**Desktop robot arm kit: five axes and a claw**

**Who needs it and why**
- Schools, clubs and hobbyists who teach robot programming on a bench and want real joints to build and control.
- Sold as a self-assembly kit, 1,000 a year.

**What it does**
- Reaches at least 300 mm from its turning axis.
- Lifts 0.1 kg at that reach in short moves, and holds it for a whole lesson at 150 mm.
- Every axis uses the servo's full 180°.
- Picks up anything from a sheet of card to a 50 mm block, and keeps it centred on the wrist.
- Survives a stalled servo at any axis. Beginners will drive it into things.

**What it must fit**
- Six standard hobby servos: case 41 x 19.5 mm; four ear holes on 48.5 x 10 mm; 25-tooth spline; 2.1 N m stall at 7.4 V, 2 A each; 300 mm lead.
- The user's servo driver and supply: 5 to 7.4 V, 12 A, three-pole plugs at 2.54 mm.
- A single-board computer with holes on 58 x 49 mm, carried on the base.

**Limits**
- The base takes no more than 320 x 180 mm of bench. Leads may hang beside it.
- No more than 1.8 kg.
- Dry indoor use. The user may drill the bench.
- The user assembles it with screwdrivers, keys and spanners: no soldering or pressing.

**Cost**
- Parts made for the kit, without servos: 40 euros a kit.
- Tooling: 2,000 euros in all.
- Processes and suppliers are open.

---

**What the shoulder can carry**

1. **Links just long enough.** The grip point lies 10.5 + 103 + 96 + 47 + 29 + 55 = 340.5 mm from the turning axis at full stretch. I estimate the upper arm at 68 g, forearm 130 g, wrist 171 g and claw 180 g, centred about 50, 130, 220 and 285 mm from the shoulder. That asks 1.07 N m of the shoulder. The payload adds 0.1 x 9.81 x 0.33 = 0.32, so 1.39 N m against 2.1 at stall. I assume a servo bears half its stall torque, 1.05 N m, for long. Full stretch is therefore for short lifts only.

2. **A servo at each joint.** Parallel rods from servos at the base would lighten the arm, but a parallelogram lies flat at both ends of a 180° travel and cannot pass torque there. Direct drive gives the full travel with fewer pieces. With payload, the elbow needs about 0.77 N m.

3. **Aluminium sheet, 2 mm.** Steel brackets of the same thickness would weigh nearly three times as much, and the shoulder has to lift most of them. The forearm angle sets the thickness. A stalled elbow bends it across a screw hole, where 25 - 3.2 = 21.8 mm of width is left: 2,100 / (21.8 x 2² / 6) = 145 N/mm², against a yield of about 195 for 5052-H32. At 1.5 mm it would be 257. Moulded or cast links would spend the tooling budget on a few thousand pieces a year, so the brackets are laser-cut and bent.

**Keeping it upright**

4. **Screwed to the bench.** With the loaded arm stretched sideways, the centre of mass lies about 100 mm from the turning axis. A free-standing base would have to be over 200 mm wide, and 180 is allowed. On a 180 mm base, about 0.2 kg of ballast would only just balance it, and the 1.8 kg limit leaves some 0.25 kg more against the jerk of a stalled joint, which can ask for twice that. Four M4 screws through the bench are lighter and cheaper.

5. **Posts carry the tipping load, not the plate.** Four M4 x 75 posts run from the turntable through the acrylic into brass sleeves that stand on the bench. A stalled shoulder puts 2.1 / 0.0992 = 21 N on a post. The 4.5 mm plate can then be plain laser-cut acrylic, 285 x 160 mm, with a 120 mm wide tail for the computer.

**Turning without loading the servo shaft**

6. **One thin ball bearing.** The turntable sees about 1.46 N m of tilt. Over the roughly 8.5 mm of output shaft inside the servo's top, that is about 170 N. A 6815 bearing, 75 x 95 x 10, takes it on a ball circle of about 85 mm, some 17 N. Two rings clamp its outer ring and two discs its inner ring.

7. **The spline finds its own centre.** A turned drive disc centres the horn on the bearing. The servo hangs on a disc with 5 mm holes round the 4 mm posts, and is tightened only after the table has been turned through its travel. The spline has 0.5 mm of end float.

8. **A spacer under the shoulder.** Laid flat, the upper arm's edge is 12.5 mm below its axis. A 14 mm axis height would strike the posts' 2.2 mm heads. A 1.5 mm spacer gives 0.8 mm over the heads and 3 mm over the ring.

**Joints from repeated pieces**

9. **One holder four times, one fork three times.** Each fork is screwed to a horn on one side and rides on an F693ZZ bearing on the other, so the servo shaft is not a cantilever. Two forks back to back make the upper arm. A standoff clinched into the holder's wall is both nut and spacer for the pivot screw, so nothing loose lies behind the servo.

10. **The wrist is two holders, floor to floor.** The gap under each servo is 14 - 9.75 - 2 = 2.25 mm. Wafer heads and 1.8 mm thin nuts fit; 2.4 mm nuts do not. The roll holder meets the forearm about 15° behind straight, so wrist pitch runs 15° back and 165° forward.

**A claw meant to stay centred**

11. **Two geared jaws, one servo.** A single moving jaw would push the object off centre. Parallel-link jaws need more links and pivots. Here the driven jaw sits on the horn and turns the idle jaw through module 2.5 teeth at 27.5 mm centres. If the idle jaw alone is blocked, a tooth takes 2.1 / 0.01375 = 153 N, so the carriers are hardened 420 stainless. Bare, the mesh could draw in a fingertip, so a 2 mm cover stands 7 mm above the claw plate, 0.5 mm over the driven jaw's screw heads. Its two posts close the middle of the slot at either end, 0.6 mm clear of the teeth. The claw plate's face is 10 mm from the roll axis, which puts the blades' middle 10 + 1.5 - 21.5 / 2 = 0.75 mm from it. At 18 mm the blades would sit about 9 mm to one side. At 9.25 mm they would be exact, but the claw's servo would all but touch the elbow's with the wrist folded right over; at 10 it clears by about 0.7 mm if the wrist's horn sits true. With 25 teeth and four screws a horn goes on in steps of 3.6°, so it can sit 1.8° off. At 67 mm from the wrist's axis that is 2.1 mm, and with the roll about 60° to one side the two servos can then touch.

12. **Grip by position.** With friction of 0.3, holding 0.1 kg takes about 1.6 N a jaw, or 0.2 N m at the servo. The claw is sent about 2° past the touch. There is no spring or clutch.

**Leads**

13. They run outside the links in free loops. Five go on by bought extensions: 200 mm for shoulder and elbow, 400 mm for wrist pitch, roll and claw. Three ties hold them.

**How each family is made**

- Rings, turning and servo discs, holder spacer, claw plate, tooth cover, fingers: laser-cut 5052-H32. Five holes in the claw plate are drilled in one jig, because they set the gears' centre distance.
- Brackets: the same sheet, bent to a 2 mm inside radius. The holder has reliefs beside its tabs, and its holes near bends are drilled afterwards.
- Drive disc: 6061-T6, laser-cut blank, then turned.
- Carriers: laser-cut, hardened; the idle jaw's bearing seat is ground last.
- Sleeves and spacers: brass bar, cut to length and drilled or tapped; the servo spacers also get a turned spigot.
- Eleven feet a kit: moulded PA6 with 1° draft, tapped M3. At 11,000 a year they justify the only mould.
- Thrust washer: laser-cut acetal.
- Bought: servos, horns, bearings, standoffs, stud, screws, leads.

**Order of assembly**

1. The works fits standoffs, stud and small bearings.
2. Screw a horn to the drive disc and servo 1 to its disc. Bolt the shoulder holder and spacer to the turning disc.
3. Put posts, bearing, rings and upper sleeves together, and clamp both discs through the bearing. Offer up the servo, turn the table, tighten.
4. Fit the feet and the computer, then mount the turntable on the plate with the lower sleeves. Screw it to the bench from below.
5. Fit the shoulder servo and its horn, then build upper arm, forearm and wrist. At each pitch joint the pivot screw goes in first, then the horn screws.
6. Build both jaws. Fit the idle jaw to the claw plate and run its lock nut down until it stops rocking, then add the servo, the driven jaw and the tooth cover.
7. Join the claw to the wrist, then couple and tie the leads.

To change a pitch servo, free its lead, open its joint, take off the horn and undo four ear screws.

**Check against the brief**

- Reach 300 mm: met, 340 mm at the grip point.
- Lift 0.1 kg at reach: met at 7.4 V, 1.39 of 2.1 N m. At 5 V, stall is only about 1.42, so the lift there is to be tested.
- Hold at 150 mm: to be tested. With the upper arm upright, the forearm level and the hand hanging, I estimate (0.13 x 27 + 0.171 x 112 + 0.18 x 134 + 0.1 x 140) x 9.81 / 1,000 = 0.60 N m at shoulder and elbow, against the assumed 1.05, or 0.71 at 5 V. With the arm level and the hand folded under it would be 0.97, and the claw would strike the bench. With the upper arm 40° up the claw clears it, and the shoulder still bears (0.068 x 38 + 0.13 x 106 + 0.171 x 178 + 0.18 x 161 + 0.1 x 140) x 9.81 / 1,000 = 0.88, too much at 5 V. The instructions must therefore show the upright pose for long holds.
- 180° at every axis: met for each of the five arm axes by itself; the claw's servo turns 73°. The wrist's travel is not centred, and a wide-open claw can strike the forearm when the wrist is folded right over. There the claw's servo can also touch the elbow's, and with the elbow bent as drawn a finger strikes the upper arm, even with the claw half open. Before release, linked joint limits must rule these clashes out.
- Card to 50 mm: met. The tips touch when shut and open past 100 mm.
- Centred on the wrist: within 0.75 mm across the blades. From jaw to jaw it isn't shown: the teeth's play lets the idle jaw move 0.3 x 55 / 13.75 = 1.2 mm at the grip point, and each finger stack's angle is set by hand on one screw. It needs a locating stop.
- Stalled servo: missed if it lasts, otherwise to be tested. The forearm angle's nominal stress stays below yield, at 145 N/mm², but the peak at the hole's edge under repeated stalls must still be worked out. The servo bears a stall for seconds only; its gears, and the roll servo's shaft under the claw's side load, need the test. Each servo's supply needs a cut-out that acts within those seconds, its current and delay to be tested.
- Servos, plugs and supply: met; the 41 mm case passes between tabs 41.4 mm apart, ear holes and spline match, and six servos draw 12 A at stall.
- Computer: met, with 3.2 mm holes on 58 x 49.
- Base 320 x 180 mm: met, 285 x 160.
- 1.8 kg: met, 1,540 g declared; the parts add up to about 1,335 g.
- Hand tools: met, with the pressed parts fitted at the works.
- Dry indoor use: met, with zinc-plated screws and aluminium brackets.
- Cost: not costed, neither the parts against 40 euros a kit nor the mould and drill jig against 2,000. Repeated brackets, flat laser parts and a single mould serve it.

**Weak spots still open**

- The arm drops when power goes off or a cut-out acts, as there are no brakes. The instructions must keep hands from under a raised arm, and have it lowered to the bench before it is switched off. Whether that is enough, or the arm needs brakes or springs, is a question for the buyer, still unanswered.
- Unscrewed from the bench, it tips at full stretch forward or sideways. The kit must also bring, as the model doesn't yet, four M4 bench screws of each length from 20 to 50 mm, in 5 mm steps, and sixteen 1 mm washers to take up the rest, as a post leaves only 8.5 - 4 = 4.5 mm of thread free in its sleeve. That suits benches 12 to 46 mm thick. The screws go in before the arm does.
- The claw hangs on the roll servo's horn alone. A stalled wrist pitch puts 2.1 x 84 / 131 = 1.35 N m on it, about 158 N over 8.5 mm of shaft. The servo's maker must confirm that load, or the claw needs its own bearing.
- The lead loops can catch on things, and need guides, which the model lacks.

**Next**

The model below has no cut-outs yet, and all of these steps hold up its release.

1. At 5 V, lift 0.1 kg at 300 mm and hold it at 150 mm for a lesson, with the upper arm upright. Then cut the power at full stretch.
2. Stall each servo behind its cut-out.
3. Cost the kit, bench screws and washers included, and its tooling.

design.py (build123d, millimetres) builds the pieces and their assembly, and ends with product, the parts list, where each made piece names the folder of its shop programs. Part 1 of 2:

FILE: design.py
"""Desktop servo arm: five axes and a geared claw, six standard hobby servos, sheet aluminium brackets."""
import math

from build123d import *


# ---------------------------------------------------------------- pose, degrees
YAW, SHOULDER, ELBOW, WRIST, ROLL = 21, -14, 35.5, 36, -35
SERVO_TRAVEL = 180
WRIST_BACK = 15  # further behind straight, the roll holder meets the forearm's leg
JAW_SHUT, JAW_OPEN = 23.3, 50  # shut takes up the gears' backlash as well, so that the tips press on each other

# ---------------------------------------------------------------- screws
M3, M4 = 3, 4
PITCH = {M3: 0.5, M4: 0.7}
M3_CLEAR, M4_CLEAR = 3.2, 4.3
NUT = {M3: (5.5, 2.4), M4: (7, 3.2)}  # ISO 4032: across flats, height
THIN_NUT_H, LOCK_NUT_H = 1.8, {M3: 4, M4: 5}  # DIN 439 M3; ISO 10511
BUTTON_HEAD = (7.6, 2.2, 2)  # M4: diameter, height, radius of the crown
SHIM_T, SHIM_D = 0.5, 6  # it bears on the jaw bearing's inner ring only

# ---------------------------------------------------------------- standard-size servo; z from its bottom
SERVO_STALL, SERVO_SPEED = 2.1, 375  # N m at 7.4 V; degrees a second without load
SERVO_L, SERVO_W, SERVO_R = 41, 19.5, 1
SHAFT_OFFSET = 10.5  # from the middle of the case
EAR_SPAN, EAR_W, EAR_Z, EAR_T = 54.5, 18, 25, 2.5
EAR_PITCH = (48.5, 10)  # standard servo mounting pattern; a flat of each nut lies against the case, which keeps it from turning
RIB_W, RIB_H = 1.2, 2
CASE_H, DECK_H, BOSS_H, DECK_SLOPE = 34.5, 37, 38.5, 3
SEAMS = (9, 23.5)
LEAD_Z, GROMMET = 4, (2, 6, 3.5)
SPLINE_TEETH, SPLINE_D, SPLINE_ROOT, SPLINE_PLAY = 25, 5.9, 5.3, 0.04  # 25T servo spline
OUTPUT_FOOT, OUTPUT_THREAD = 30, 6.5
EAR_TOP = EAR_Z + EAR_T

# ---------------------------------------------------------------- horn, and the hole pattern that all brackets repeat
HORN_D, HORN_T, HUB_D, HORN_H, HORN_WEB = 20, 2, 9, 5, 1.5  # 25T disc horn, four M3 on a circle of 14
HORN_CHAMFER, SPLINE_MOUTH = 0.3, 6.3
HORN_Z = 44  # the horn's face above the servo's bottom
BOLT_R, CENTRE_HOLE, PILOT_HOLE = 7, 8, 2
ENTRY_CHAMFER = 0.3  # lead-in of seats and small spigots

# ---------------------------------------------------------------- base
PLATE_L, PLATE_D, PLATE_T, TAIL_W, TAIL_R = 285, 160, 4.5, 120, 4
OPENING_D, OVAL, OVAL_R = 42, (20, 12, 4), 49  # oval: length, width, end radius
FOOT_D, FOOT_H, FOOT_DRAFT, FOOT_CIRCLE_R = 7, 8.5, 1, 72.5
TAIL_FEET_X, TAIL_FEET_Y = (-195, -111), 52
COMPUTER_AT, COMPUTER_PITCH = (-125.5, 2), (49, 58)  # Raspberry Pi pattern
BOARD_HOLES = {
    M3_CLEAR: [(-165.5, 46), (-159, 36), (-143.5, 32.5), (-141, 42), (-108.5, 36), (-84, 21), (-84, -21), (-115, -21),
        (-115, -14), (-106, -46), (-139, -44), (-154, -31.5), (-163, -42), (-96, 42)],
    4: [(-166, 40), (-154, 40), (-151.5, 24.5), (-87, -36), (-98, -36), (-116, -27.5), (-132, -37), (-152.5, -37),
        (-164, -36), (-114, -43)],
}
PLATE_TOP = FOOT_H + PLATE_T

# ---------------------------------------------------------------- turntable
ROUND_T, RING_D, RING_BORE, DISC_D = 2, 120, 90, 80
TABLE_BEARING = (75, 95, 10)  # 6815: bore, outside, width
TABLE_RACES, TABLE_CORNER, SEAL_T, SEAL_SUNK = (83, 90.5), 0.6, 0.7, 0.25
CENTRING_PLAY = 0.1  # between the bearing and the screws that stand round it and in its bore
POST_R, POST_L = (TABLE_BEARING[1] + M4) / 2 + CENTRING_PLAY, 75
DISC_SCREW_R = (TABLE_BEARING[0] - M4) / 2 - CENTRING_PLAY
# The drive disc centres the horn on the bearing: a spigot in the 6815's bore, a pocket for the horn's rim.
DRIVE_FLANGE, DRIVE_SPIGOT, DRIVE_CHAMFER, PILOT_PLAY = 3, 3, 0.5, 0.05
# The servo finds its place by its spline: its disc floats on the posts until their nuts are tight. The bearing holds this
# horn, so it takes no centre screw, and the spline's end float takes up what the heights stray.
FLOAT_HOLE, END_FLOAT = 5, 0.5
SLEEVE_AF, HEX_CHAMFER = 6, 0.4
BASE_HORN_DROP = TABLE_BEARING[2] + ROUND_T + DRIVE_FLANGE - HORN_T  # its face, below the table's top
TABLE_STACK = 2 * ROUND_T + TABLE_BEARING[2]
UPPER_SLEEVE_L = BASE_HORN_DROP + END_FLOAT + HORN_Z - EAR_TOP - ROUND_T - TABLE_STACK
WINDOW_PLAY = 0.5
TABLE_H = 66.5  # above the plate
TABLE_TOP = PLATE_TOP + TABLE_H
# Table fixing: the lower sleeves reach down to the table. A post fills 4 of each; the other 4.5 take an M4 screw that comes
# up through the table, 4 longer than that is thick. The tipping moment thus goes into the posts, and not through the acrylic.
LOWER_SLEEVE_L = FOOT_H
SERVO_DISC_Z = TABLE_TOP - TABLE_STACK - UPPER_SLEEVE_L - ROUND_T
# Under the shoulder's holder. Laid flat, the upper arm passes 0.8 above the posts' heads and 3 above the ring.
HOLDER_SPACER, HOLDER_SPACER_T = (43, 26), 1.5

# ---------------------------------------------------------------- bent brackets
SHEET = 2
BEND_R = 2
BEND_OUT = BEND_R + SHEET
STRAP_W = 25
U_SPAN, U_AXIS, U_TIE_HOLES = 56, 51.5, (17.5, 34.5)  # outer width; axis from the back; holes from the axis
ANGLE_LONG, ANGLE_SHORT = 23.5, 17.5  # hole centres from the outer faces

PIVOT_BEARING = (3, 8, 4, 9.5, 0.9)  # F693ZZ: bore, outside, width, flange diameter and width
JAW_BEARING = (4, 9, 4, 10.3, 1)  # F684ZZ, 225 N static
# A light press, which leaves the balls their play: the flange is the shoulder, and the horn or the thrust washer holds the other way.
SEAT_PRESS = 0.01  # their reamed or ground seats are this much under size
# A self-clinching standoff in the holder's wall is the pivot's nut and spacer in one; it bears on the inner ring only.
STANDOFF_D, STANDOFF_L = 4.2, 3  # its hole, at either end of the wall, is larger than the holes round it
PIVOT_GAP = STANDOFF_L - SHEET
U_INNER = U_SPAN / 2 - SHEET

# Holder: x along the servo, y from the back wall, z from the floor's underside.
HOLDER_L, HOLDER_DEPTH, HOLDER_R = 58, 37, 3
WALL_L, WALL_H = 43, 25.5
WING_Y, WING_HOLE, RELIEF_W = 8.5, 4, 1.5
TAB_W, TAB_H = 8.3, 24
AXIS_H = 14  # leaves 2.25 between floor and servo, for wafer heads and thin nuts
# A fork lies on the horn with one leg and on its bearing's flange with the other. The legs spring 0.2 for 6 N, which lets
# it over the horn's chamfer and takes up what its bends stray.
FRONT_ROW = U_INNER - PIVOT_BEARING[4] - PIVOT_GAP  # lies in the arm's middle plane
BACK_ROW = FRONT_ROW - SHAFT_OFFSET
SERVO_Y = FRONT_ROW + U_INNER - HORN_Z
TAB_Y = SERVO_Y + EAR_Z
RELIEF_Y = TAB_Y - BEND_OUT - SHEET / 2

UPPER_ARM = 2 * U_AXIS
ANGLE_END = 2 * SHAFT_OFFSET + ANGLE_LONG
FOREARM = ANGLE_END + U_AXIS
FOREARM_OFFSET = ANGLE_SHORT - SHEET - AXIS_H

# ---------------------------------------------------------------- claw: x across, y along it from the jaw pivots
MODULE, TEETH, PRESSURE_ANGLE, BACKLASH = 2.5, 11, 20, 0.15
TOOTH_COUNT, TOOTH_ROOT_R, TOOTH_FLANK_R, TOOTH_TIP_R = 6, 10.6, 15.9, 16.4  # contact ratio 1.24
TOOTH_PITCH = 360 / TEETH
FIRST_TOOTH = 144  # of the idle jaw, degrees from x
JAW_X = MODULE * TEETH / 2
PIVOT_Y, PALM_RISE = 29, 10  # pivots from the roll horn; claw plate's face from the roll axis, which runs 0.75 from the blades' middle
JAW_GAP = 1.5
# The idle jaw is shut in between its bearing's flange and a thrust washer, which takes the tilt of the finger stack.
THRUST_D, THRUST_PLAY, THRUST_NOTCH = 21, 0.3, 6  # two screw heads stand in its notches
JAW_STUD_L = 12
PALM_HALF = [(7, 17.5, 3), (12, 14.5, 3), (21, 13, 3), (31, 7, 2), (31, -9, 3), (25.5, -16.5, 3), (25.5, -23, 2),
             (12.5, -23, 2), (12.5, -17.5, 2.5)]  # x, y, corner radius
PALM_SCREW, PALM_HORN_HOLE = (20, -19), 21
PALM_SPARE_HOLES = {2.5: [(-26, -11)]}
# The cover hides the mesh and the driven jaw's screw heads, and leaves the claw plate's screws free. Its posts clear the teeth by 0.6.
COVER = [(8, -18, 3), (8, 18, 3), (-8, 18, 3), (-8, 11, 2), (-25, 11, 8), (-25, -11, 8), (-8, -11, 2), (-8, -18, 3)]
COVER_SCREWS, COVER_SPACER_D, COVER_SPACER_L = [(0, -13.8), (0, 13.8)], 5, 7
CLAW_TAB_X, CLAW_TAB_L, CLAW_WEB_R = (13.5, 25.5), 15.5, 10.5
CARRIER_ARM = [(9.5, 0.2, 0), (18, 11.5, 4), (19.5, 30.5, 3), (12.5, 35, 3), (6.3, 23.5, 1.5), (6, 21, 1), (3.3, 21, 0.8),
               (-5, 9, 0)]
CARRIER_HOLE_AT, CARRIER_HOLE = (11.3, 14.3), 9
FINGER_AT, SLOT_L, SLOT_ANGLE = (14.5, 28.6), 7, 60
DRIVEN_HORN_ANGLE = 63
FINGER_T, FINGER_COUNT, SPACER_L, SPACER_D = 2, 4, 4.5, 6
# The finger's outline: its back from heel to tip, then its serrated edge from tip to heel.
FINGER_BACK = [(-5.5, -9.6, 1.5), (-0.3, -9, 2), (1.3, -5.1, 2), (5.3, 0, 3), (7, 10.5, 6), (4.6, 32, 2), (-0.8, 38.6, 0.7)]
FINGER_EDGE = [(-2.2, 37, 0.6), (0.6, 35.2, 0.9), (-2.5, 33.3, 0.7), (0.1, 31.2, 0.9), (-3.1, 29.3, 0.7), (-0.6, 27.2, 0.9),
               (-3.8, 25.3, 0.7), (-1.4, 23.2, 0.8), (-4.4, 21.6, 2), (-4.4, 17.4, 2), (-0.8, 15.6, 1), (-3.8, 13.4, 0.8),
               (-0.6, 10.7, 1.3), (-3.7, 8, 0.8), (-2, 4.8, 1), (-5.6, 4.4, 0.8), (-4.6, 0.9, 1), (-8.9, 0.8, 0.9),
               (-6.8, -2.2, 1), (-9.8, -3.6, 0.8), (-7.6, -6.4, 1), (-11, -8.8, 0.8)]
FINGER_SCREWS, FINGER_HOLES = [(0, 0), (1.7, 20)], [(2, 8.4), (2, 27), (-3.5, -6)]
FINGER_HOLE = 3
FINGER_PITCH = FINGER_T + SPACER_L
FINGER_STACK = FINGER_COUNT * FINGER_PITCH - SPACER_L
# The gears' centre distance holds within 0.2: the jaw's stud and the spacers' screws stand in holes of one jig, and each
# spacer has a spigot in the servo's ear. The spigot is a little shorter than the ear is thick, and stops the screw.
SPACER_HOLE, EAR_SPIGOT_D, EAR_SPIGOT_L = 3.1, M4_CLEAR - 0.05, EAR_T - 0.1
SERVO_SPACER_L = HORN_Z - EAR_TOP - JAW_GAP - SHEET

# ---------------------------------------------------------------- leads
CORE_D, CORE_PITCH = 1.2, 1.25  # flat three-core servo lead, 0.33 mm2 a core
CORE_COLOURS = ("#f07828", "#c8281e", "#5a2a1e")  # signal, supply, ground
LEAD_W = 3 * CORE_PITCH + 0.25
PLUG, PLUG_PITCH, PLUG_KEY = (14, 7.9, 2.6), 2.54, 0.6  # three-pole servo plug, keyed by two chamfers
SOCKET, SOCKET_DEPTH, SOCKET_PLAY = (18, 10.3, 4.2), 10, 0.1  # of an extension lead
CONTACT, PIN_L, PIN_PRESS = 1, 4.5, 0.04  # the plug's contacts spring on the socket's pins
COUPLING_L = PLUG[0] - SOCKET_DEPTH + SOCKET[0]
COUPLINGS_AT = (4, 66)  # three stand on edge in the upper arm's tie: their middle across the leg, their top from the shoulder
TIE_W, TIE_T, TIE_HEAD, BUNDLE_D = 2.5, 1, (3, 4, 3.5), 9.5
TIE_Z = 7  # from the back of its U-bracket
ELBOW_BOW = 24  # slack of the leads that pass the elbow

ON_FLOOR = (Align.CENTER, Align.CENTER, Align.MIN)
HANGING = (Align.CENTER, Align.CENTER, Align.MAX)


# ================================================================ shared sketches and patterns
def polar(r, angle):
    return r * math.cos(math.radians(angle)), r * math.sin(math.radians(angle))


def cross(r=BOLT_R, x=0, y=0, start=0):
    """Four places on a circle."""
    return [(round(x + dx, 6), round(y + dy, 6)) for dx, dy in (polar(r, start + 90 * k) for k in range(4))]


def rounded_outline(corners):
    """A face through (x, y, corner radius)."""
    with BuildSketch() as s:
        with BuildLine():
            Polyline([c[:2] for c in corners], close=True)
        make_face()
        for x, y, r in corners:
            if r:
                fillet(s.vertices().sort_by_distance((x, y, 0))[0], r)
    face = s.face()
    return face if face.normal_at().Z > 0 else -face


def both_sides(half):
    return half + [(-x, y, r) for x, y, r in reversed(half)]


def horn_pattern(centre=CENTRE_HOLE):
    """The holes that mate with a servo horn."""
    with BuildSketch() as s:
        Circle(centre / 2)
        with Locations(cross()):
            Circle(M3_CLEAR / 2)
    return s.sketch


def bend(plane, length):
    """A quarter bend about the plane's z, from its x to its y, centred on the plane."""
    with BuildPart() as p:
        with BuildSketch(plane):
            Circle(BEND_OUT)
            Circle(BEND_R, mode=Mode.SUBTRACT)
            Rectangle(BEND_OUT, BEND_OUT, align=Align.MIN, mode=Mode.INTERSECT)
        extrude(amount=length / 2, both=True)
    return p.part


def spline_points(play=0):
    step = 180 / SPLINE_TEETH
    return [polar(((SPLINE_ROOT if k % 2 else SPLINE_D) - play) / 2, k * step) for k in range(2 * SPLINE_TEETH)]


EAR_HOLES = [(SHAFT_OFFSET + i * EAR_PITCH[0] / 2, j * EAR_PITCH[1] / 2) for i in (-1, 1) for j in (-1, 1)]
FEET = [polar(FOOT_CIRCLE_R, 45 * k) for k in range(-3, 4)] + [(x, j * TAIL_FEET_Y) for x in TAIL_FEET_X for j in (-1, 1)]
POSTS = cross(POST_R)


# ================================================================ base and turntable
def oval():
    """A four-centre oval along x."""
    a, b, r = OVAL[0] / 2, OVAL[1] / 2, OVAL[2]
    big = ((a - r) ** 2 + b * b - r * r) / (2 * (b - r))
    dx, dy = polar(r, math.degrees(math.atan2(big - b, a - r)))
    x = a - r + dx
    with BuildSketch() as s:
        with BuildLine():
            for i in (-1, 1):
                ThreePointArc((i * x, -dy), (i * a, 0), (i * x, dy))
                ThreePointArc((-x, i * dy), (0, i * b), (x, i * dy))
        make_face()
    return s.sketch


def make_base_plate():
    tail = PLATE_L - PLATE_D / 2
    with BuildPart() as p:
        with BuildSketch() as s:
            Circle(PLATE_D / 2)
            Rectangle(tail, TAIL_W, align=(Align.MAX, Align.CENTER))
            fillet(s.vertices().group_by(Axis.X)[0], TAIL_R)
            Circle(OPENING_D / 2, mode=Mode.SUBTRACT)
            with PolarLocations(OVAL_R, 4, 45):
                add(oval(), mode=Mode.SUBTRACT)
            with Locations(POSTS):
                Circle(M4_CLEAR / 2, mode=Mode.SUBTRACT)
            with Locations(FEET):
                Circle(M3_CLEAR / 2, mode=Mode.SUBTRACT)
            with Locations(COMPUTER_AT), GridLocations(*COMPUTER_PITCH, 2, 2):
                Circle(M3_CLEAR / 2, mode=Mode.SUBTRACT)
            for d, places in BOARD_HOLES.items():
                with Locations(places):
                    Circle(d / 2, mode=Mode.SUBTRACT)
        extrude(amount=PLATE_T)
    return p.part


def make_foot(bore=M3):
    with BuildPart() as p:
        Cone(FOOT_D / 2 - FOOT_H * math.tan(math.radians(FOOT_DRAFT)), FOOT_D / 2, FOOT_H, align=ON_FLOOR)
        fillet(p.edges().group_by(Axis.Z)[0], 0.5)
        Hole(bore / 2)
    return p.part


def make_bearing_ring():
    with BuildPart() as p:
        with BuildSketch():
            Circle(RING_D / 2)
            Circle(RING_BORE / 2, mode=Mode.SUBTRACT)
            with Locations(POSTS):
                Circle(M4_CLEAR / 2, mode=Mode.SUBTRACT)
        extrude(amount=ROUND_T)
    return p.part


HOLDER_BOLTS = [(i * (SHAFT_OFFSET + BOLT_R), 0) for i in (-1, 1)] + [(i * BOLT_R, FRONT_ROW - BACK_ROW) for i in (-1, 1)]


def make_turning_disc():
    """It carries the shoulder's holder."""
    with BuildPart() as p:
        with BuildSketch():
            Circle(DISC_D / 2)
            with Locations(HOLDER_BOLTS):
                Circle(M3_CLEAR / 2, mode=Mode.SUBTRACT)
            with Locations(cross(DISC_SCREW_R)):
                Circle(M4_CLEAR / 2, mode=Mode.SUBTRACT)
        extrude(amount=ROUND_T)
    return p.part


def make_holder_spacer():
    with BuildPart() as p:
        with BuildSketch():
            with Locations((0, SHAFT_OFFSET / 2)):
                RectangleRounded(*HOLDER_SPACER, HOLDER_R)
            with Locations(HOLDER_BOLTS):
                Circle(M3_CLEAR / 2, mode=Mode.SUBTRACT)
        extrude(amount=HOLDER_SPACER_T)
    return p.part


def drive_disc_blank():
    """The disc screws pass at the spigot's rim, so they stand in open slots."""
    with BuildSketch() as s:
        Circle(DISC_D / 2)
        Circle(CENTRE_HOLE / 2, mode=Mode.SUBTRACT)
        with PolarLocations(DISC_D / 2, 4):
            SlotCenterToCenter(DISC_D - 2 * DISC_SCREW_R, M4_CLEAR, mode=Mode.SUBTRACT)
    return s.sketch


def make_drive_disc():
    """Under the bearing's inner ring; z = 0 is its underside."""
    with BuildPart() as p:
        Cylinder(DISC_D / 2, DRIVE_FLANGE, align=ON_FLOOR)
        Cylinder((TABLE_BEARING[0] - PILOT_PLAY) / 2, DRIVE_FLANGE + DRIVE_SPIGOT, align=ON_FLOOR)
        chamfer(p.edges().group_by(Axis.Z)[-1], DRIVE_CHAMFER)
        Cylinder((HORN_D + PILOT_PLAY) / 2, HORN_T, align=ON_FLOOR, mode=Mode.SUBTRACT)
        chamfer(p.edges().group_by(Axis.Z)[0].sort_by(SortBy.RADIUS)[0], ENTRY_CHAMFER)
        extrude(drive_disc_blank(), DRIVE_FLANGE + DRIVE_SPIGOT, mode=Mode.INTERSECT)
        with Locations(cross()):
            Hole(M3_CLEAR / 2)
    return p.part


def make_servo_disc():
    with BuildPart() as p:
        with BuildSketch():
            Circle(RING_D / 2)
            with Locations((SHAFT_OFFSET, 0)):  # window for the servo and the ribs of its ears
                RectangleRounded(SERVO_L + WINDOW_PLAY, SERVO_W + WINDOW_PLAY, 1, mode=Mode.SUBTRACT)
                SlotOverall(EAR_SPAN + 1, RIB_W + 2 * WINDOW_PLAY, mode=Mode.SUBTRACT)
            with Locations(EAR_HOLES):
                Circle(M4_CLEAR / 2, mode=Mode.SUBTRACT)
            with Locations(POSTS):
                Circle(FLOAT_HOLE / 2, mode=Mode.SUBTRACT)
        extrude(amount=ROUND_T)
    return p.part


def hex_sleeve(flats, length, thread):
    with BuildPart() as p:
        Cylinder(flats / 2 / math.cos(math.pi / 6), length, align=ON_FLOOR)
        chamfer(p.edges().filter_by(GeomType.CIRCLE), HEX_CHAMFER)
        with BuildSketch():
            RegularPolygon(flats / 2, 6, major_radius=False)
        extrude(amount=length, mode=Mode.INTERSECT)
        Hole(thread / 2)
    return p.part


def make_upper_sleeve():
    return hex_sleeve(SLEEVE_AF, UPPER_SLEEVE_L, M4)


def make_lower_sleeve():
    return hex_sleeve(SLEEVE_AF, LOWER_SLEEVE_L, M4)


# ================================================================ arm brackets
FLOOR_CENTRES = [(0, BACK_ROW), (-SHAFT_OFFSET, FRONT_ROW), (SHAFT_OFFSET, FRONT_ROW)]
PIVOT_HOLES = [(i * SHAFT_OFFSET, AXIS_H) for i in (-1, 1)]
WALL_HOLES = [q for x, y in PIVOT_HOLES for q in cross(x=x, y=y)]
WING_HOLES = [(i * EAR_PITCH[0] / 2, y) for i in (-1, 1) for y in (BACK_ROW, FRONT_ROW)]
TAB_HOLES = [(i * EAR_PITCH[0] / 2, AXIS_H + j * EAR_PITCH[1] / 2) for i in (-1, 1) for j in (-1, 1)]
TAB_X = (HOLDER_L - TAB_W) / 2


def holder_floor():
    tab_in, tab_root = HOLDER_L / 2 - TAB_W, TAB_Y - BEND_OUT
    half = [(WALL_L / 2, BEND_OUT, 0), (WALL_L / 2, WING_Y, 1), (HOLDER_L / 2, WING_Y, HOLDER_R), (HOLDER_L / 2, tab_root, 0),
            (tab_in, tab_root, 0), (tab_in, RELIEF_Y, 0.7), (tab_in - RELIEF_W, RELIEF_Y, 0.7),
            (tab_in - RELIEF_W, HOLDER_DEPTH, HOLDER_R)]
    with BuildSketch() as s:
        add(rounded_outline(both_sides(half)))
        with Locations(FLOOR_CENTRES):
            add(horn_pattern(), mode=Mode.SUBTRACT)
        with Locations(WING_HOLES):
            Circle(WING_HOLE / 2, mode=Mode.SUBTRACT)
    return s.sketch


def holder_wall():
    with BuildSketch() as s:
        add(rounded_outline(both_sides([(WALL_L / 2, BEND_OUT, 0), (WALL_L / 2, WALL_H, HOLDER_R)])))
        with Locations(WALL_HOLES):
            Circle(M3_CLEAR / 2, mode=Mode.SUBTRACT)
        with Locations(PIVOT_HOLES):
            Circle(STANDOFF_D / 2, mode=Mode.SUBTRACT)
    return s.sketch


def holder_tabs():
    with BuildSketch() as s:
        with GridLocations(2 * TAB_X, 0, 2, 1):
            add(rounded_outline(both_sides([(TAB_W / 2, BEND_OUT, 0), (TAB_W / 2, TAB_H, HOLDER_R)])))
        with Locations(TAB_HOLES):
            Circle(M4_CLEAR / 2, mode=Mode.SUBTRACT)
    return s.sketch


def make_servo_holder():
    with BuildPart() as p:
        extrude(holder_floor(), SHEET)
        extrude(Plane.XZ.offset(-SHEET) * holder_wall(), SHEET)
        extrude(Plane.XZ.offset(-TAB_Y) * holder_tabs(), SHEET)
        add(bend(Plane((0, BEND_OUT, BEND_OUT), (0, -1, 0), (1, 0, 0)), WALL_L))
        for i in (-1, 1):
            add(bend(Plane((i * TAB_X, TAB_Y - BEND_OUT, BEND_OUT), (0, 0, -1), (1, 0, 0)), TAB_W))
    return p.part


def strap(reach, centre=CENTRE_HOLE):
    """A round-ended leg with a horn pattern, from its bend along y."""
    with BuildSketch() as s:
        with Locations((0, BEND_OUT)):
            Rectangle(STRAP_W, reach - BEND_OUT, align=(Align.CENTER, Align.MIN))
        with Locations((0, reach)):
            Circle(STRAP_W / 2)
            add(horn_pattern(centre), mode=Mode.SUBTRACT)
    return s.sketch


def u_leg():
    with BuildSketch() as s:
        add(strap(U_AXIS, PIVOT_BEARING[1] - SEAT_PRESS))
        with Locations(cross(y=U_AXIS, start=45)):
            Circle(PILOT_HOLE / 2, mode=Mode.SUBTRACT)
        with Locations([(0, U_AXIS - h) for h in U_TIE_HOLES]):
            Circle(M3_CLEAR / 2, mode=Mode.SUBTRACT)
    return s.sketch


def u_back():
    with BuildSketch() as s:
        Rectangle(STRAP_W, U_SPAN - 2 * BEND_OUT)
        add(horn_pattern(), mode=Mode.SUBTRACT)
        with Locations(cross(start=45)):
            Circle(PILOT_HOLE / 2, mode=Mode.SUBTRACT)
    return s.sketch


def make_u_bracket():
    corner = U_SPAN / 2 - BEND_OUT
    with BuildPart() as p:
        extrude(u_back(), SHEET)
        for y in (U_INNER, -U_SPAN / 2):
            extrude(Plane.XZ.offset(y) * u_leg(), SHEET)
        add(bend(Plane((0, -corner, BEND_OUT), (0, -1, 0), (1, 0, 0)), STRAP_W))
        add(bend(Plane((0, corner, BEND_OUT), (0, 0, -1), (1, 0, 0)), STRAP_W))
        seats = p.edges().filter_by(GeomType.CIRCLE).filter_by(lambda e: abs(2 * e.radius - PIVOT_BEARING[1] + SEAT_PRESS) < 0.001)
        chamfer(seats.filter_by(lambda e: abs(e.arc_center.Y) < U_INNER + 0.1), ENTRY_CHAMFER)  # the bearing goes in from inside
    return p.part


def make_forearm_angle():
    with BuildPart() as p:
        extrude(strap(ANGLE_LONG), SHEET)
        extrude(Plane.XZ.offset(-SHEET) * strap(ANGLE_SHORT), SHEET)
        add(bend(Plane((0, BEND_OUT, BEND_OUT), (0, -1, 0), (1, 0, 0)), STRAP_W))
    return p.part


# ================================================================ claw
CLAW_TAB_FACE = PALM_RISE - SHEET
CLAW_TAB_HOLES = [(i * PALM_SCREW[0], PIVOT_Y + PALM_SCREW[1]) for i in (-1, 1)]


def claw_web():
    root, edge = CLAW_TAB_FACE - BEND_OUT, CLAW_TAB_X[1]
    half = [(CLAW_WEB_R, -CLAW_WEB_R, 5), (CLAW_WEB_R, -root, 0.7),  # a tongue between the tabs, for the horn's fourth screw
            (edge, -root, 0), (edge, root, 1.5), (CLAW_WEB_R / 2, CLAW_WEB_R, CLAW_WEB_R - SHEET)]
    with BuildSketch() as s:
        add(rounded_outline(both_sides(half)))
        add(horn_pattern(), mode=Mode.SUBTRACT)
    return s.sketch


def claw_tabs():
    w = CLAW_TAB_X[1] - CLAW_TAB_X[0]
    with BuildSketch() as s:
        with GridLocations(sum(CLAW_TAB_X), 0, 2, 1):
            add(rounded_outline(both_sides([(w / 2, BEND_OUT, 0), (w / 2, CLAW_TAB_L, 2)])))
        with Locations(CLAW_TAB_HOLES):  # nuts lie behind the tabs
            Circle(M3_CLEAR / 2, mode=Mode.SUBTRACT)
    return s.sketch


def make_wrist_angle():
    with BuildPart() as p:
        extrude(claw_web(), SHEET)
        extrude(Plane.XZ.offset(CLAW_TAB_FACE - SHEET) * claw_tabs(), SHEET)
        for i in (-1, 1):
            at = (i * sum(CLAW_TAB_X) / 2, BEND_OUT - CLAW_TAB_FACE, BEND_OUT)
            add(bend(Plane(at, (0, -1, 0), (1, 0, 0)), CLAW_TAB_X[1] - CLAW_TAB_X[0]))
    return p.part


CLAW_EARS = [(x - JAW_X, y) for x, y in EAR_HOLES]
PALM_SCREWS = [(i * PALM_SCREW[0], PALM_SCREW[1]) for i in (-1, 1)]


def make_claw_plate():
    with BuildPart() as p:
        with BuildSketch():
            add(rounded_outline(both_sides(PALM_HALF)))
            with Locations((-JAW_X, 0)):  # the horn turns in this hole
                Circle(PALM_HORN_HOLE / 2, mode=Mode.SUBTRACT)
            with Locations((JAW_X, 0)):  # for the jaw's self-clinching M4 stud
                Circle(M4 / 2, mode=Mode.SUBTRACT)
            with Locations(CLAW_EARS):
                Circle(SPACER_HOLE / 2, mode=Mode.SUBTRACT)
            with Locations(PALM_SCREWS + COVER_SCREWS):
                Circle(M3_CLEAR / 2, mode=Mode.SUBTRACT)
            for d, places in PALM_SPARE_HOLES.items():
                with Locations(places):
                    Circle(d / 2, mode=Mode.SUBTRACT)
        extrude(amount=SHEET)
    return p.part


def tooth():
    """One tooth along x: involute flanks as arcs, radial below the base circle, and a round tip."""
    pitch_r = JAW_X
    base_r = pitch_r * math.cos(math.radians(PRESSURE_ANGLE))

    def flank(r, side):
        involute = lambda at: math.tan(math.acos(base_r / at)) - math.acos(base_r / at)
        half = (math.pi * MODULE / 2 - BACKLASH) / (2 * pitch_r) + involute(pitch_r) - involute(r)
        return polar(r, side * math.degrees(half))

    foot = TOOTH_ROOT_R - 1
    with BuildSketch() as s:
        with BuildLine():
            for side in (-1, 1):
                ThreePointArc(flank(base_r, side), flank((base_r + TOOTH_FLANK_R) / 2, side), flank(TOOTH_FLANK_R, side))
                x, y = (v * foot / base_r for v in flank(base_r, side))
                Line(flank(base_r, side), (x, y))
            Line((x, y), (x, -y))
            ThreePointArc(flank(TOOTH_FLANK_R, -1), (TOOTH_TIP_R, 0), flank(TOOTH_FLANK_R, 1))
        make_face()
    return s.sketch


def carrier(first_tooth):
    """A jaw's toothed root and arm, about its pivot, as it lies on the right of the claw."""
    with BuildSketch() as s:
        Circle(TOOTH_ROOT_R)
        with PolarLocations(0, TOOTH_COUNT, first_tooth, TOOTH_COUNT * TOOTH_PITCH):
            add(tooth())
        roots = [v for v in s.vertices() if abs(math.hypot(v.X, v.Y) - TOOTH_ROOT_R) < 0.01 and abs(v.Y) > 0.01]
        fillet(roots, 0.4 * MODULE)
        add(rounded_outline([(0, 0, 0), *CARRIER_ARM]))
        with Locations(CARRIER_HOLE_AT):
            Circle(CARRIER_HOLE / 2, mode=Mode.SUBTRACT)
        with Locations(Vector(FINGER_AT) - Vector(polar(SLOT_L / 2, SLOT_ANGLE))):
            SlotCenterToCenter(SLOT_L, M3_CLEAR, SLOT_ANGLE, mode=Mode.SUBTRACT)
    return s.sketch


def make_idle_carrier():
    with BuildPart() as p:
        with BuildSketch():
            add(carrier(FIRST_TOOTH))
            Circle((JAW_BEARING[1] - SEAT_PRESS) / 2, mode=Mode.SUBTRACT)
        extrude(amount=SHEET)
    return p.part


def make_driven_carrier():
    """Its teeth stand half a pitch from the idle jaw's; it is fitted the other way up."""
    with BuildPart() as p:
        with BuildSketch():
            add(carrier(FIRST_TOOTH - TOOTH_PITCH / 2))
            add(horn_pattern(), rotation=-DRIVEN_HORN_ANGLE, mode=Mode.SUBTRACT)
        extrude(amount=SHEET)
    return p.part


def make_finger():
    """About the screw that clamps it to the carrier."""
    with BuildPart() as p:
        with BuildSketch():
            add(rounded_outline(FINGER_BACK + FINGER_EDGE))
            with Locations(FINGER_SCREWS):
                Circle(M3_CLEAR / 2, mode=Mode.SUBTRACT)
            with Locations(FINGER_HOLES):
                Circle(FINGER_HOLE / 2, mode=Mode.SUBTRACT)
        extrude(amount=FINGER_T)
    return p.part


def make_finger_spacer():
    with BuildPart() as p:
        Cylinder(SPACER_D / 2, SPACER_L, align=ON_FLOOR)
        Hole(M3_CLEAR / 2)
    return p.part


def make_servo_spacer():
    """z = 0 is the shoulder that stands on the servo's ear."""
    with BuildPart() as p:
        add(hex_sleeve(SLEEVE_AF, SERVO_SPACER_L, M3))
        Cylinder(EAR_SPIGOT_D / 2, EAR_SPIGOT_L, align=HANGING)
        chamfer(p.edges().group_by(Axis.Z)[0], ENTRY_CHAMFER)
        Hole(M3 / 2)
    return p.part


def make_thrust_washer():
    """About the idle jaw's pivot."""
    with BuildPart() as p:
        with BuildSketch():
            Circle(THRUST_D / 2)
            Circle((JAW_BEARING[1] + THRUST_PLAY) / 2, mode=Mode.SUBTRACT)
            for head in [Vector(x - JAW_X, y) for x, y in CLAW_EARS if x > 0]:
                add(SlotCenterPoint(1.5 * head, head, THRUST_NOTCH, mode=Mode.PRIVATE), mode=Mode.SUBTRACT)
        extrude(amount=JAW_GAP)
    return p.part


def make_tooth_cover():
    with BuildPart() as p:
        with BuildSketch():
            add(rounded_outline(COVER))
            with Locations(COVER_SCREWS):
                Circle(M3_CLEAR / 2, mode=Mode.SUBTRACT)
        extrude(amount=SHEET)
    return p.part


def make_cover_spacer():
    with BuildPart() as p:
        Cylinder(COVER_SPACER_D / 2, COVER_SPACER_L, align=ON_FLOOR)
        Hole(M3_CLEAR / 2)
    return p.part


# ================================================================ bought parts
def make_servo_case():
    """About its shaft. Motor, four gear stages, potentiometer and control board lie inside."""
    middle = (SHAFT_OFFSET, 0)
    with BuildPart() as p:
        with BuildSketch(), Locations(middle):
            RectangleRounded(SERVO_L, SERVO_W, SERVO_R)
        extrude(amount=CASE_H)
        fillet(p.edges().group_by(Axis.Z)[0], 0.8)
        for z in SEAMS:  # between bottom cover, body and top cover
            with BuildSketch(Plane.XY.offset(z)), Locations(middle):
                Rectangle(SERVO_L + 1, SERVO_W + 1)
                RectangleRounded(SERVO_L - 0.5, SERVO_W - 0.5, SERVO_R, mode=Mode.SUBTRACT)
            extrude(amount=0.3, mode=Mode.SUBTRACT)
        with BuildSketch(Plane.XY.offset(CASE_H)), Locations(middle):  # gear deck
            RectangleRounded(SERVO_L - 1, SERVO_W - 1, SERVO_R)
        extrude(amount=DECK_H - CASE_H, taper=20)
        with BuildSketch(Plane.XZ), Locations((SHAFT_OFFSET + SERVO_L / 2 - 1, DECK_H)):  # the deck slopes at its far end
            Polygon((-DECK_SLOPE, 0), (0, CASE_H - DECK_H + 0.3), (1, CASE_H - DECK_H + 0.3), (1, 0), align=None)
        extrude(amount=SERVO_W / 2, both=True, mode=Mode.SUBTRACT)
        with Locations((0, 0, DECK_H)):  # boss over the output bearing
            Cone(8, 6.5, BOSS_H - DECK_H, align=ON_FLOOR)
        with BuildSketch(Plane.XY.offset(EAR_Z)):  # ears
            with Locations(middle):
                RectangleRounded(EAR_SPAN, EAR_W, 2)
            for x, y in EAR_HOLES:
                with Locations((x, y)):
                    Circle(M4_CLEAR / 2, mode=Mode.SUBTRACT)
                with Locations((x + math.copysign(2, x), y)):
                    Rectangle(4, 2.4, mode=Mode.SUBTRACT)
        extrude(amount=EAR_T)
        with BuildSketch(Plane.XZ):  # ribs on the ears
            Polygon(*[(SHAFT_OFFSET + x, z) for x, z, _ in both_sides([(EAR_SPAN / 2, EAR_TOP, 0), (SERVO_L / 2, EAR_TOP + RIB_H, 0)])], align=None)
        extrude(amount=RIB_W / 2, both=True)
        with Locations((SHAFT_OFFSET - SERVO_L / 2, 0, LEAD_Z)):  # grommet of the lead
            Box(*GROMMET, align=(Align.MAX, Align.CENTER, Align.CENTER))
        with Locations(middle), GridLocations(SERVO_L - 5, SERVO_W - 5, 2, 2):  # heads of the four case screws
            Cylinder(1.8, 1.2, align=ON_FLOOR, mode=Mode.SUBTRACT)
            Cone(1.1, 1.6, 1.2, align=ON_FLOOR)
        with Locations((0, 0, OUTPUT_FOOT)):
            Cylinder(SPLINE_D / 2 + 0.05, BOSS_H, align=ON_FLOOR, mode=Mode.SUBTRACT)
    return p.part


def make_servo_output():
    """z = 0 is the face of its horn."""
    with BuildPart() as p:
        with BuildSketch(Plane.XY.offset(OUTPUT_FOOT - HORN_Z)):
            Circle(SPLINE_D / 2)
        extrude(amount=BOSS_H - OUTPUT_FOOT)
        with BuildSketch(Plane.XY.offset(BOSS_H - HORN_Z)):
            Polygon(*spline_points(SPLINE_PLAY), align=None)
        extrude(amount=HORN_Z - HORN_WEB - BOSS_H)
        with Locations((0, 0, -HORN_WEB)):
            Cylinder(M3 / 2, OUTPUT_THREAD, align=HANGING, mode=Mode.SUBTRACT)
    return p.part


def make_horn():
    """Its face is z = 0; the hub points to the servo."""
    with BuildPart() as p:
        Cylinder(HORN_D / 2, HORN_T, align=HANGING)
        Cylinder(HUB_D / 2, HORN_H, align=HANGING)
        rims = p.edges().filter_by(GeomType.CIRCLE).group_by(Axis.Z)
        chamfer(rims[0] + rims[-1], HORN_CHAMFER)
        with BuildSketch(Plane.XY.offset(-HORN_H)):
            Polygon(*spline_points(), align=None)
        extrude(amount=HORN_H - HORN_WEB, mode=Mode.SUBTRACT)
        with Locations((0, 0, -HORN_H)):  # lead-in of the spline
            Cone(SPLINE_MOUTH / 2, SPLINE_ROOT / 2 - 0.1, (SPLINE_MOUTH - SPLINE_ROOT) / 2 + 0.1, align=ON_FLOOR, mode=Mode.SUBTRACT)
        Hole(M3_CLEAR / 2)
        with Locations(cross()):
            Hole(M3 / 2)
    return p.part


def ring(bore, outside, width, corner=0):
    with BuildPart() as p:
        Cylinder(outside / 2, width, align=ON_FLOOR)
        Hole(bore / 2)
        if corner:
            chamfer(p.edges().filter_by(GeomType.CIRCLE).group_by(SortBy.RADIUS)[0], corner)
    return p.part


def outer_ring(race, shield, outside, width, flange_d=0, flange_w=0, recess=0.25):
    """A ball bearing's outer ring with its shields, which stand back from both faces."""
    with BuildPart() as p:
        Cylinder(outside / 2, width, align=ON_FLOOR)
        chamfer(p.edges().filter_by(GeomType.CIRCLE), 0.3)
        if flange_d:
            Cylinder(flange_d / 2, flange_w, align=ON_FLOOR)
        Hole(shield / 2)
        with Locations((0, 0, 0), (0, 0, width)):
            Cylinder(race / 2, 2 * recess, mode=Mode.SUBTRACT)
    return p.part


def small_bearing(bore, outside, width, flange_d, flange_w):
    return ring(bore, bore + 1.4, width), outer_ring(outside - 1.1, bore + 1.5, outside, width, flange_d, flange_w)


def screw(d, length, head_d, head_h, crown, drive, size):
    """z = 0 under the head. crown: radius of the head's edge."""
    with BuildPart() as p:
        Cylinder(head_d / 2, head_h, align=ON_FLOOR)
        fillet(p.edges().group_by(Axis.Z)[-1], crown)
        Cylinder(d / 2, length, align=HANGING)
        chamfer(p.edges().group_by(Axis.Z)[0], 0.12 * d)
        with BuildSketch(Plane.XY.offset(head_h)):
            if drive == "cross":
                Rectangle(size, size / 4)
                Rectangle(size / 4, size)
            else:
                RegularPolygon(size / 2, 6, major_radius=False)
        extrude(amount=-0.6 * head_h, mode=Mode.SUBTRACT)
    return p.part


def pan_screw(d, length):
    return screw(d, length, *{M3: (5.6, 2.4, 1.3, "cross", 3), M4: (7, 2.6, 1.5, "cross", 4)}[d])


def socket_screw(length):
    return screw(M3, length, 5.5, 3, 0.3, "hex", 2.5)


def wafer_screw(length):
    return screw(M3, length, 5.5, 1, 0.4, "cross", 3)


def collar_screw(length):
    """ISO 7380-2: the collar spreads the load on a plastic ear."""
    with BuildPart() as p:
        add(screw(M3, length, 5.2, 1.65, 0.9, "hex", 2))
        Cylinder(6.9 / 2, 0.6, align=ON_FLOOR)
    return p.part


def stud(d, length):
    with BuildPart() as p:
        Cylinder(d / 2, length, align=ON_FLOOR)
        chamfer(p.edges().group_by(Axis.Z)[-1], 0.12 * d)
    return p.part


def nut(d, height=None, collar=0):
    flats, usual = NUT[d]
    with BuildPart() as p:
        with BuildSketch():
            RegularPolygon(flats / 2, 6, major_radius=False)
        extrude(amount=height or usual)
        if collar:
            Cylinder(flats / 2 - 0.2, collar, align=ON_FLOOR)
            fillet(p.edges().group_by(Axis.Z)[-1], 0.5)
        Hole(d / 2)
    return p.part


def plug_section(play=0):
    """Across x."""
    with BuildSketch(Plane.YZ) as s:
        Rectangle(PLUG[1] + play, PLUG[2] + play)
        chamfer(s.vertices().group_by(Axis.Y)[0], PLUG_KEY)
    return s.sketch


def make_plug():
    """From its rear face along x."""
    with BuildPart() as p:
        extrude(plug_section(), PLUG[0])
        with GridLocations(0, PLUG_PITCH, 1, 3):
            with Locations((PLUG[0], 0, 0)):  # contacts
                Box(10, CONTACT, CONTACT, mode=Mode.SUBTRACT)
            with Locations((PLUG[0] / 2, 0, PLUG[2] / 2)):  # latch windows
                Box(3, 1.5, 0.8, mode=Mode.SUBTRACT)
    return p.part


def make_extension_socket():
    """From its mouth along x."""
    with BuildPart() as p:
        Box(*SOCKET, align=(Align.MIN, Align.CENTER, Align.CENTER))
        extrude(plug_section(SOCKET_PLAY), SOCKET_DEPTH, mode=Mode.SUBTRACT)
        chamfer(p.faces().sort_by(Axis.X)[0].inner_wires()[0].edges(), ENTRY_CHAMFER)
        with Locations((SOCKET_DEPTH, 0, 0)), GridLocations(0, PLUG_PITCH, 1, 3):
            Box(PIN_L, CONTACT + PIN_PRESS, CONTACT + PIN_PRESS, align=(Align.MAX, Align.CENTER, Align.CENTER))
    return p.part


def leg_tie(depth, across=0, width=STRAP_W):
    """Round a bracket's leg and what lies on its outer face, so deep and so wide; y = 0 is the leg's inner face."""
    inside = [(-STRAP_W / 2, 0), (STRAP_W / 2, 0), (STRAP_W / 2, SHEET), (across + width / 2, SHEET + depth),
              (across - width / 2, SHEET + depth), (-STRAP_W / 2, SHEET)]
    with BuildPart() as p:
        with BuildSketch():
            Polygon(*inside, align=None)
            offset(amount=TIE_T)
            Polygon(*inside, align=None, mode=Mode.SUBTRACT)
        extrude(amount=TIE_W / 2, both=True)
        with Locations((STRAP_W / 2 + 0.2, (SHEET + CORE_D) / 2, 0)):
            Box(*TIE_HEAD, align=(Align.MIN, Align.CENTER, Align.CENTER))
    return p.part


def make_arm_tie():
    return leg_tie(CORE_D + 0.2)


def make_coupling_tie():
    return leg_tie(SOCKET[1], COUPLINGS_AT[0], 3 * SOCKET[2])


def make_bundle_tie():
    with BuildPart() as p:
        Cylinder(BUNDLE_D / 2 + TIE_T, TIE_W)
        with Locations((BUNDLE_D / 2, 0, 0)):
            Box(*TIE_HEAD, align=(Align.MIN, Align.CENTER, Align.CENTER))
        Hole(BUNDLE_D / 2)
    return p.part


def flat_lead(*runs):
    """The three cores of a lead, and of its extension, along (body, frame, point); where it is held, also its way and its width's way."""
    cables, across = [], None
    for route in runs:
        spots = [(frame * Pos(*point)).position for _, frame, point, *_ in route]
        cores = ([], [], [])
        for k, (body, frame, _, *held) in enumerate(route):
            if held:
                along, wide = (Vector(way(frame, v)) for v in held)
                across = wide if across is None or wide.dot(across) > 0 else -wide
            else:
                along = ((spots[k + 1] - spots[k]).normalized() + (spots[k] - spots[k - 1]).normalized()).normalized()
                across = (across - along * across.dot(along)).normalized()
            for core, side in zip(cores, (-1, 0, 1)):
                core.append([body, [round(v, 2) for v in spots[k] + across * side * CORE_PITCH], [round(v, 3) for v in along]])
        cables += [{"d": CORE_D, "finish": colour + " plastic", "through": core} for colour, core in zip(CORE_COLOURS, cores)]
    return cables


def way(frame, v):
    """A direction of that frame, in the product's frame."""
    return list(((frame * Pos(*v)).position - frame.position).normalized())


if __name__ == "__main__":
    FLIP = Rot(180, 0, 0)

    def at(frame, places, z=0, turn=Rot(0, 0, 0)):
        return [frame * Pos(x, y, z) * turn for x, y in places]

    def placed(origin, x, z):
        return Plane(origin, x, z).location

    # Link frames: z runs along the link, y along the pitch axes.
    ground = Location()
    table = Pos(0, 0, TABLE_TOP) * Rot(0, 0, YAW)
    upper = table * Pos(SHAFT_OFFSET, 0, HOLDER_SPACER_T + AXIS_H) * Rot(0, SHOULDER, 0)
    upper_end = upper * Pos(0, 0, UPPER_ARM)
    fore = upper_end * Rot(0, ELBOW, 0)
    fore_end = fore * Pos(FOREARM_OFFSET, 0, FOREARM)
    wrist = fore_end * Rot(0, WRIST, 0)
    claw = wrist * Pos(-2 * AXIS_H, 0, SHAFT_OFFSET - BACK_ROW + SERVO_Y + HORN_Z) * Rot(0, 0, ROLL)
    palm = claw * Pos(0, -PALM_RISE, PIVOT_Y) * Rot(90, 0, 0)
    driven = palm * Pos(-JAW_X, 0, JAW_GAP)
    idle = palm * Pos(JAW_X, 0, JAW_GAP)

    # Shoulder, elbow, wrist and roll holders, and on which side of each the shaft lies.
    in_link = placed((-AXIS_H, -FRONT_ROW, SHAFT_OFFSET), (0, 0, -1), (1, 0, 0))
    holders = [table * Pos(0, FRONT_ROW, HOLDER_SPACER_T) * Rot(0, 0, 180), fore * in_link, wrist * in_link,
               wrist * placed((-AXIS_H, -SHAFT_OFFSET, SHAFT_OFFSET - BACK_ROW), (0, -1, 0), (-1, 0, 0))]
    sides = (-1, 1, 1, -1)
    servos = [Pos(0, 0, SERVO_DISC_Z - EAR_TOP),
              *[h * placed((i * SHAFT_OFFSET, SERVO_Y, AXIS_H), (-i, 0, 0), (0, 1, 0)) for h, i in zip(holders, sides)],
              driven * Pos(0, 0, -HORN_Z)]
    horns = [table * Pos(0, 0, -BASE_HORN_DROP), upper * Rot(90, 0, 0) * Pos(0, 0, U_INNER),
             upper_end * Rot(-90, 0, 0) * Pos(0, 0, U_INNER), fore_end * Rot(-90, 0, 0) * Pos(0, 0, U_INNER),
             claw, driven * Rot(0, 0, DRIVEN_HORN_ANGLE)]
    outputs = [horns[0] * Pos(0, 0, -END_FLOAT), *horns[1:]]
    # The pitch bearings lie opposite the horns; z = 0 is the outer face of the holder's wall, z points outward.
    pivots = [s * Pos(0, 0, -SERVO_Y) * FLIP for s in servos[1:4]]
    upper_backs = upper * Pos(0, 0, U_AXIS)
    fore_back = fore * Pos(FOREARM_OFFSET, 0, ANGLE_END)

    far_bolts = cross(x=-SHAFT_OFFSET, y=FRONT_ROW)
    stacks = [driven * Pos(-FINGER_AT[0], FINGER_AT[1]), idle * Pos(*FINGER_AT)]
    stack_screws = [[f * Pos(i * x, y) for x, y in FINGER_SCREWS] for f, i in zip(stacks, (-1, 1))]
    faces_up = [Pos(0, 0, FINGER_T) * Rot(0, 180, 0), Location()]

    # Couplings of the extensions, from the rear of the servo's plug: shoulder and elbow behind the turntable, the others on the upper arm.
    couplings = [Pos(-24, 114, 30) * Rot(0, 0, -160), Pos(-10, 112, 42) * Rot(0, 0, 180) * Rot(0, 10, 0),
                 *[upper * placed((COUPLINGS_AT[0] + k * SOCKET[2], (U_SPAN + SOCKET[1]) / 2, COUPLINGS_AT[1]), (0, 0, -1), (1, 0, 0)) for k in (-1, 0, 1)]]
    bundle = placed((-96, 56, PLATE_TOP + 9), (0.76, -0.65, 0), (-0.65, -0.76, 0))
    flat, on_edge = PLATE_TOP + PLUG[2] / 2, PLATE_TOP + PLUG[1] / 2
    plugs = [Pos(-80, -12, flat + 8) * Rot(0, 0, -48), Pos(-124, -10, on_edge) * Rot(0, 0, -90) * Rot(-90, 0, 0),
             Pos(-132, -15, flat) * Rot(0, 0, -95), Pos(-140, -8, on_edge) * Rot(0, 0, -88) * Rot(-90, 0, 0),
             Pos(-148, -9, flat) * Rot(0, 0, -93), Pos(-158, -10, flat) * Rot(0, 0, -110)]

    base_plate, foot, bearing_ring = make_base_plate(), make_foot(), make_bearing_ring()
    holder, u_bracket, horn, finger = make_servo_holder(), make_u_bracket(), make_horn(), make_finger()
    upper_sleeve, lower_sleeve, finger_spacer, servo_spacer = make_upper_sleeve(), make_lower_sleeve(), make_finger_spacer(), make_servo_spacer()
    cover_spacer = make_cover_spacer()
    case, output, plug, extension_socket = make_servo_case(), make_servo_output(), make_plug(), make_extension_socket()
    pivot_inner, pivot_outer = small_bearing(*PIVOT_BEARING)
    jaw_inner, jaw_outer = small_bearing(*JAW_BEARING)
    table_outer = outer_ring(TABLE_RACES[1], TABLE_RACES[0] + 0.2, *TABLE_BEARING[1:], recess=SEAL_SUNK + SEAL_T)
    seal, standoff = ring(TABLE_RACES[0] + 0.2, TABLE_RACES[1], SEAL_T), ring(M3, STANDOFF_D, STANDOFF_L)
    m3_nut, m4_nut, thin_nut = nut(M3), nut(M4), nut(M3, THIN_NUT_H)
    lock_nut, ear_screw = {d: nut(d, collar=h) for d, h in LOCK_NUT_H.items()}, collar_screw(8)
    post = screw(M4, POST_L, *BUTTON_HEAD, "cross", 4)
    pan = {size: pan_screw(*size) for size in [(M3, 6), (M3, 8), (M3, 12), (M3, 16), (M4, 8), (M4, 20)]}
    socket = {length: socket_screw(length) for length in (6, 8, 25, 30)}
    wafer = {length: wafer_screw(length) for length in (6, 8, 10)}
    bearing_z = TABLE_TOP - ROUND_T - TABLE_BEARING[2]
    drive_z = -ROUND_T - TABLE_BEARING[2] - DRIVE_FLANGE
    drive_web = DRIVE_FLANGE + DRIVE_SPIGOT - HORN_T
    jaw_top = idle * Pos(0, 0, SHEET + JAW_BEARING[4])

    assembly = Compound(children=[
        Pos(0, 0, FOOT_H) * base_plate,  # Base plate-1
        *[p * foot for p in at(ground, FEET)],  # Foot
        *[p * pan[M3, 12] for p in at(ground, FEET, PLATE_TOP)],  # Foot screw
        *[p * post for p in at(ground, POSTS, TABLE_TOP)],  # Post
        *[p * m4_nut for z in (SERVO_DISC_Z - NUT[M4][1], PLATE_TOP) for p in at(ground, POSTS, z)],  # Post nut
        *[p * upper_sleeve for p in at(ground, POSTS, SERVO_DISC_Z + ROUND_T)],  # Upper sleeve
        *[p * lower_sleeve for p in at(ground, POSTS, FOOT_H - LOWER_SLEEVE_L)],  # Lower sleeve
        *[Pos(0, 0, TABLE_TOP - z) * bearing_ring for z in (ROUND_T, TABLE_STACK)],  # Bearing ring
        Pos(0, 0, SERVO_DISC_Z) * make_servo_disc(),  # Servo disc-1
        Pos(0, 0, bearing_z) * table_outer,  # Turntable bearing outer-1
        Pos(0, 0, bearing_z) * ring(TABLE_BEARING[0], TABLE_RACES[0], TABLE_BEARING[2], TABLE_CORNER),  # Turntable bearing inner-1
        *[Pos(0, 0, bearing_z + z) * seal for z in (SEAL_SUNK, TABLE_BEARING[2] - SEAL_SUNK - SEAL_T)],  # Turntable bearing seal
        table * Pos(0, 0, -ROUND_T) * make_turning_disc(),  # Turning disc-1
        table * Pos(0, 0, drive_z) * make_drive_disc(),  # Drive disc-1
        table * make_holder_spacer(),  # Holder spacer-1
        *[p * pan[M4, 20] for p in at(table, cross(DISC_SCREW_R))],  # Disc screw
        *[p * m4_nut for p in at(table, cross(DISC_SCREW_R), drive_z, FLIP)],  # Disc nut
        *[s * case for s in servos],  # Servo case
        *[o * output for o in outputs],  # Servo output
        *[h * horn for h in horns],  # Horn
        *[h * pan[M3, 6] for h in horns[1:4]],  # Centre screw
        *[p * pan[M3, 6] for h, t in zip(horns, (drive_web, SHEET, SHEET, SHEET)) for p in at(h, cross(), t)],  # Horn screw
        *[h * socket[6] for h in horns[4:]],  # Claw centre screw
        *[p * socket[6] for h in horns[4:] for p in at(h, cross(), SHEET)],  # Claw horn screw
        *[p * pan[M4, 8] for s, t in zip(servos, (ROUND_T, 0, 0, 0, 0)) for p in at(s, EAR_HOLES, EAR_TOP + t)],  # Ear screw
        *[p * m4_nut for s, t in zip(servos, (0, SHEET, SHEET, SHEET, SHEET)) for p in at(s, EAR_HOLES, EAR_Z - t, FLIP * Rot(0, 0, 90))],  # Ear nut
        *[h * holder for h in holders],  # Servo holder
        *[f * u_bracket for f in (upper_backs * FLIP, upper_backs, fore_back)],  # U bracket
        fore * placed((-AXIS_H - SHEET, 0, ANGLE_END), (0, -1, 0), (1, 0, 0)) * make_forearm_angle(),  # Forearm angle-1
        *[p * wafer[10] for p in at(table, HOLDER_BOLTS, HOLDER_SPACER_T + SHEET)],  # Shoulder screw
        *[p * wafer[8] for p in at(holders[1], far_bolts, SHEET)],  # Holder screw
        *[p * m3_nut for p in at(table, HOLDER_BOLTS, -ROUND_T, FLIP) + at(holders[1], far_bolts, -SHEET, FLIP)],  # Holder nut
        *[p * wafer[6] for p in at(holders[2], far_bolts, SHEET)],  # Wrist screw
        *[p * thin_nut for p in at(holders[2], far_bolts, -SHEET, FLIP)],  # Wrist nut
        *[p * pan[M3, 8] for f in (upper_backs, fore_back) for p in at(f, cross(), -SHEET, FLIP)],  # Bracket screw
        *[p * m3_nut for f in (upper_backs, fore_back) for p in at(f, cross(), SHEET)],  # Bracket nut
        *[p * Pos(0, 0, -SHEET) * standoff for p in pivots],  # Pivot standoff
        *[p * Pos(0, 0, PIVOT_GAP) * pivot_inner for p in pivots],  # Pivot bearing inner
        *[p * Pos(0, 0, PIVOT_GAP) * pivot_outer for p in pivots],  # Pivot bearing outer
        *[p * Pos(0, 0, PIVOT_GAP + PIVOT_BEARING[2]) * pan[M3, 8] for p in pivots],  # Pivot screw
        claw * make_wrist_angle(),  # Wrist angle-1
        palm * Pos(0, 0, -SHEET) * make_claw_plate(),  # Claw plate-1
        *[p * socket[8] for p in at(palm, PALM_SCREWS)],  # Claw plate screw
        *[p * m3_nut for p in at(palm, PALM_SCREWS, -2 * SHEET, FLIP)],  # Claw plate nut
        *[p * servo_spacer for p in at(servos[5], EAR_HOLES, EAR_TOP, Rot(0, 0, 90))],  # Servo spacer
        *[p * wafer[8] for p in at(palm, CLAW_EARS)],  # Spacer screw
        *[p * ear_screw for p in at(servos[5], EAR_HOLES, EAR_Z, FLIP)],  # Claw ear screw
        palm * Pos(JAW_X, 0, -SHEET) * stud(M4, JAW_STUD_L),  # Jaw pivot-1
        palm * Pos(JAW_X, 0, 0) * make_thrust_washer(),  # Thrust washer-1
        jaw_top * FLIP * jaw_inner,  # Jaw bearing inner-1
        jaw_top * FLIP * jaw_outer,  # Jaw bearing outer-1
        jaw_top * ring(M4, SHIM_D, SHIM_T),  # Jaw washer-1
        jaw_top * Pos(0, 0, SHIM_T) * lock_nut[M4],  # Jaw nut-1
        palm * Pos(0, 0, COVER_SPACER_L) * make_tooth_cover(),  # Tooth cover-1
        *[p * cover_spacer for p in at(palm, COVER_SCREWS)],  # Cover spacer
        *[p * pan[M3, 16] for p in at(palm, COVER_SCREWS, COVER_SPACER_L + SHEET)],  # Cover screw
        *[p * m3_nut for p in at(palm, COVER_SCREWS, -SHEET, FLIP)],  # Cover nut
        driven * Pos(0, 0, SHEET) * Rot(0, 180, 0) * make_driven_carrier(),  # Driven carrier-1
        idle * make_idle_carrier(),  # Idle carrier-1
        *[f * Pos(0, 0, -FINGER_T - k * FINGER_PITCH) * up * finger for f, up in zip(stacks, faces_up) for k in range(FINGER_COUNT)],  # Finger
        *[p * Pos(0, 0, -k * FINGER_PITCH) * finger_spacer for pair in stack_screws for k in range(1, FINGER_COUNT) for p in pair],  # Finger spacer
        *[pair[0] * Pos(0, 0, SHEET) * socket[30] for pair in stack_screws],  # Carrier screw
        *[pair[1] * socket[25] for pair in stack_screws],  # Finger screw
        *[pair[0] * Pos(0, 0, -FINGER_STACK) * FLIP * lock_nut[M3] for pair in stack_screws],  # Carrier nut
        *[pair[1] * Pos(0, 0, -FINGER_STACK) * FLIP * m3_nut for pair in stack_screws],  # Finger nut
        fore_back * Pos(0, U_INNER, TIE_Z) * Rot(0, 180, 0) * make_arm_tie(),  # Arm tie-1
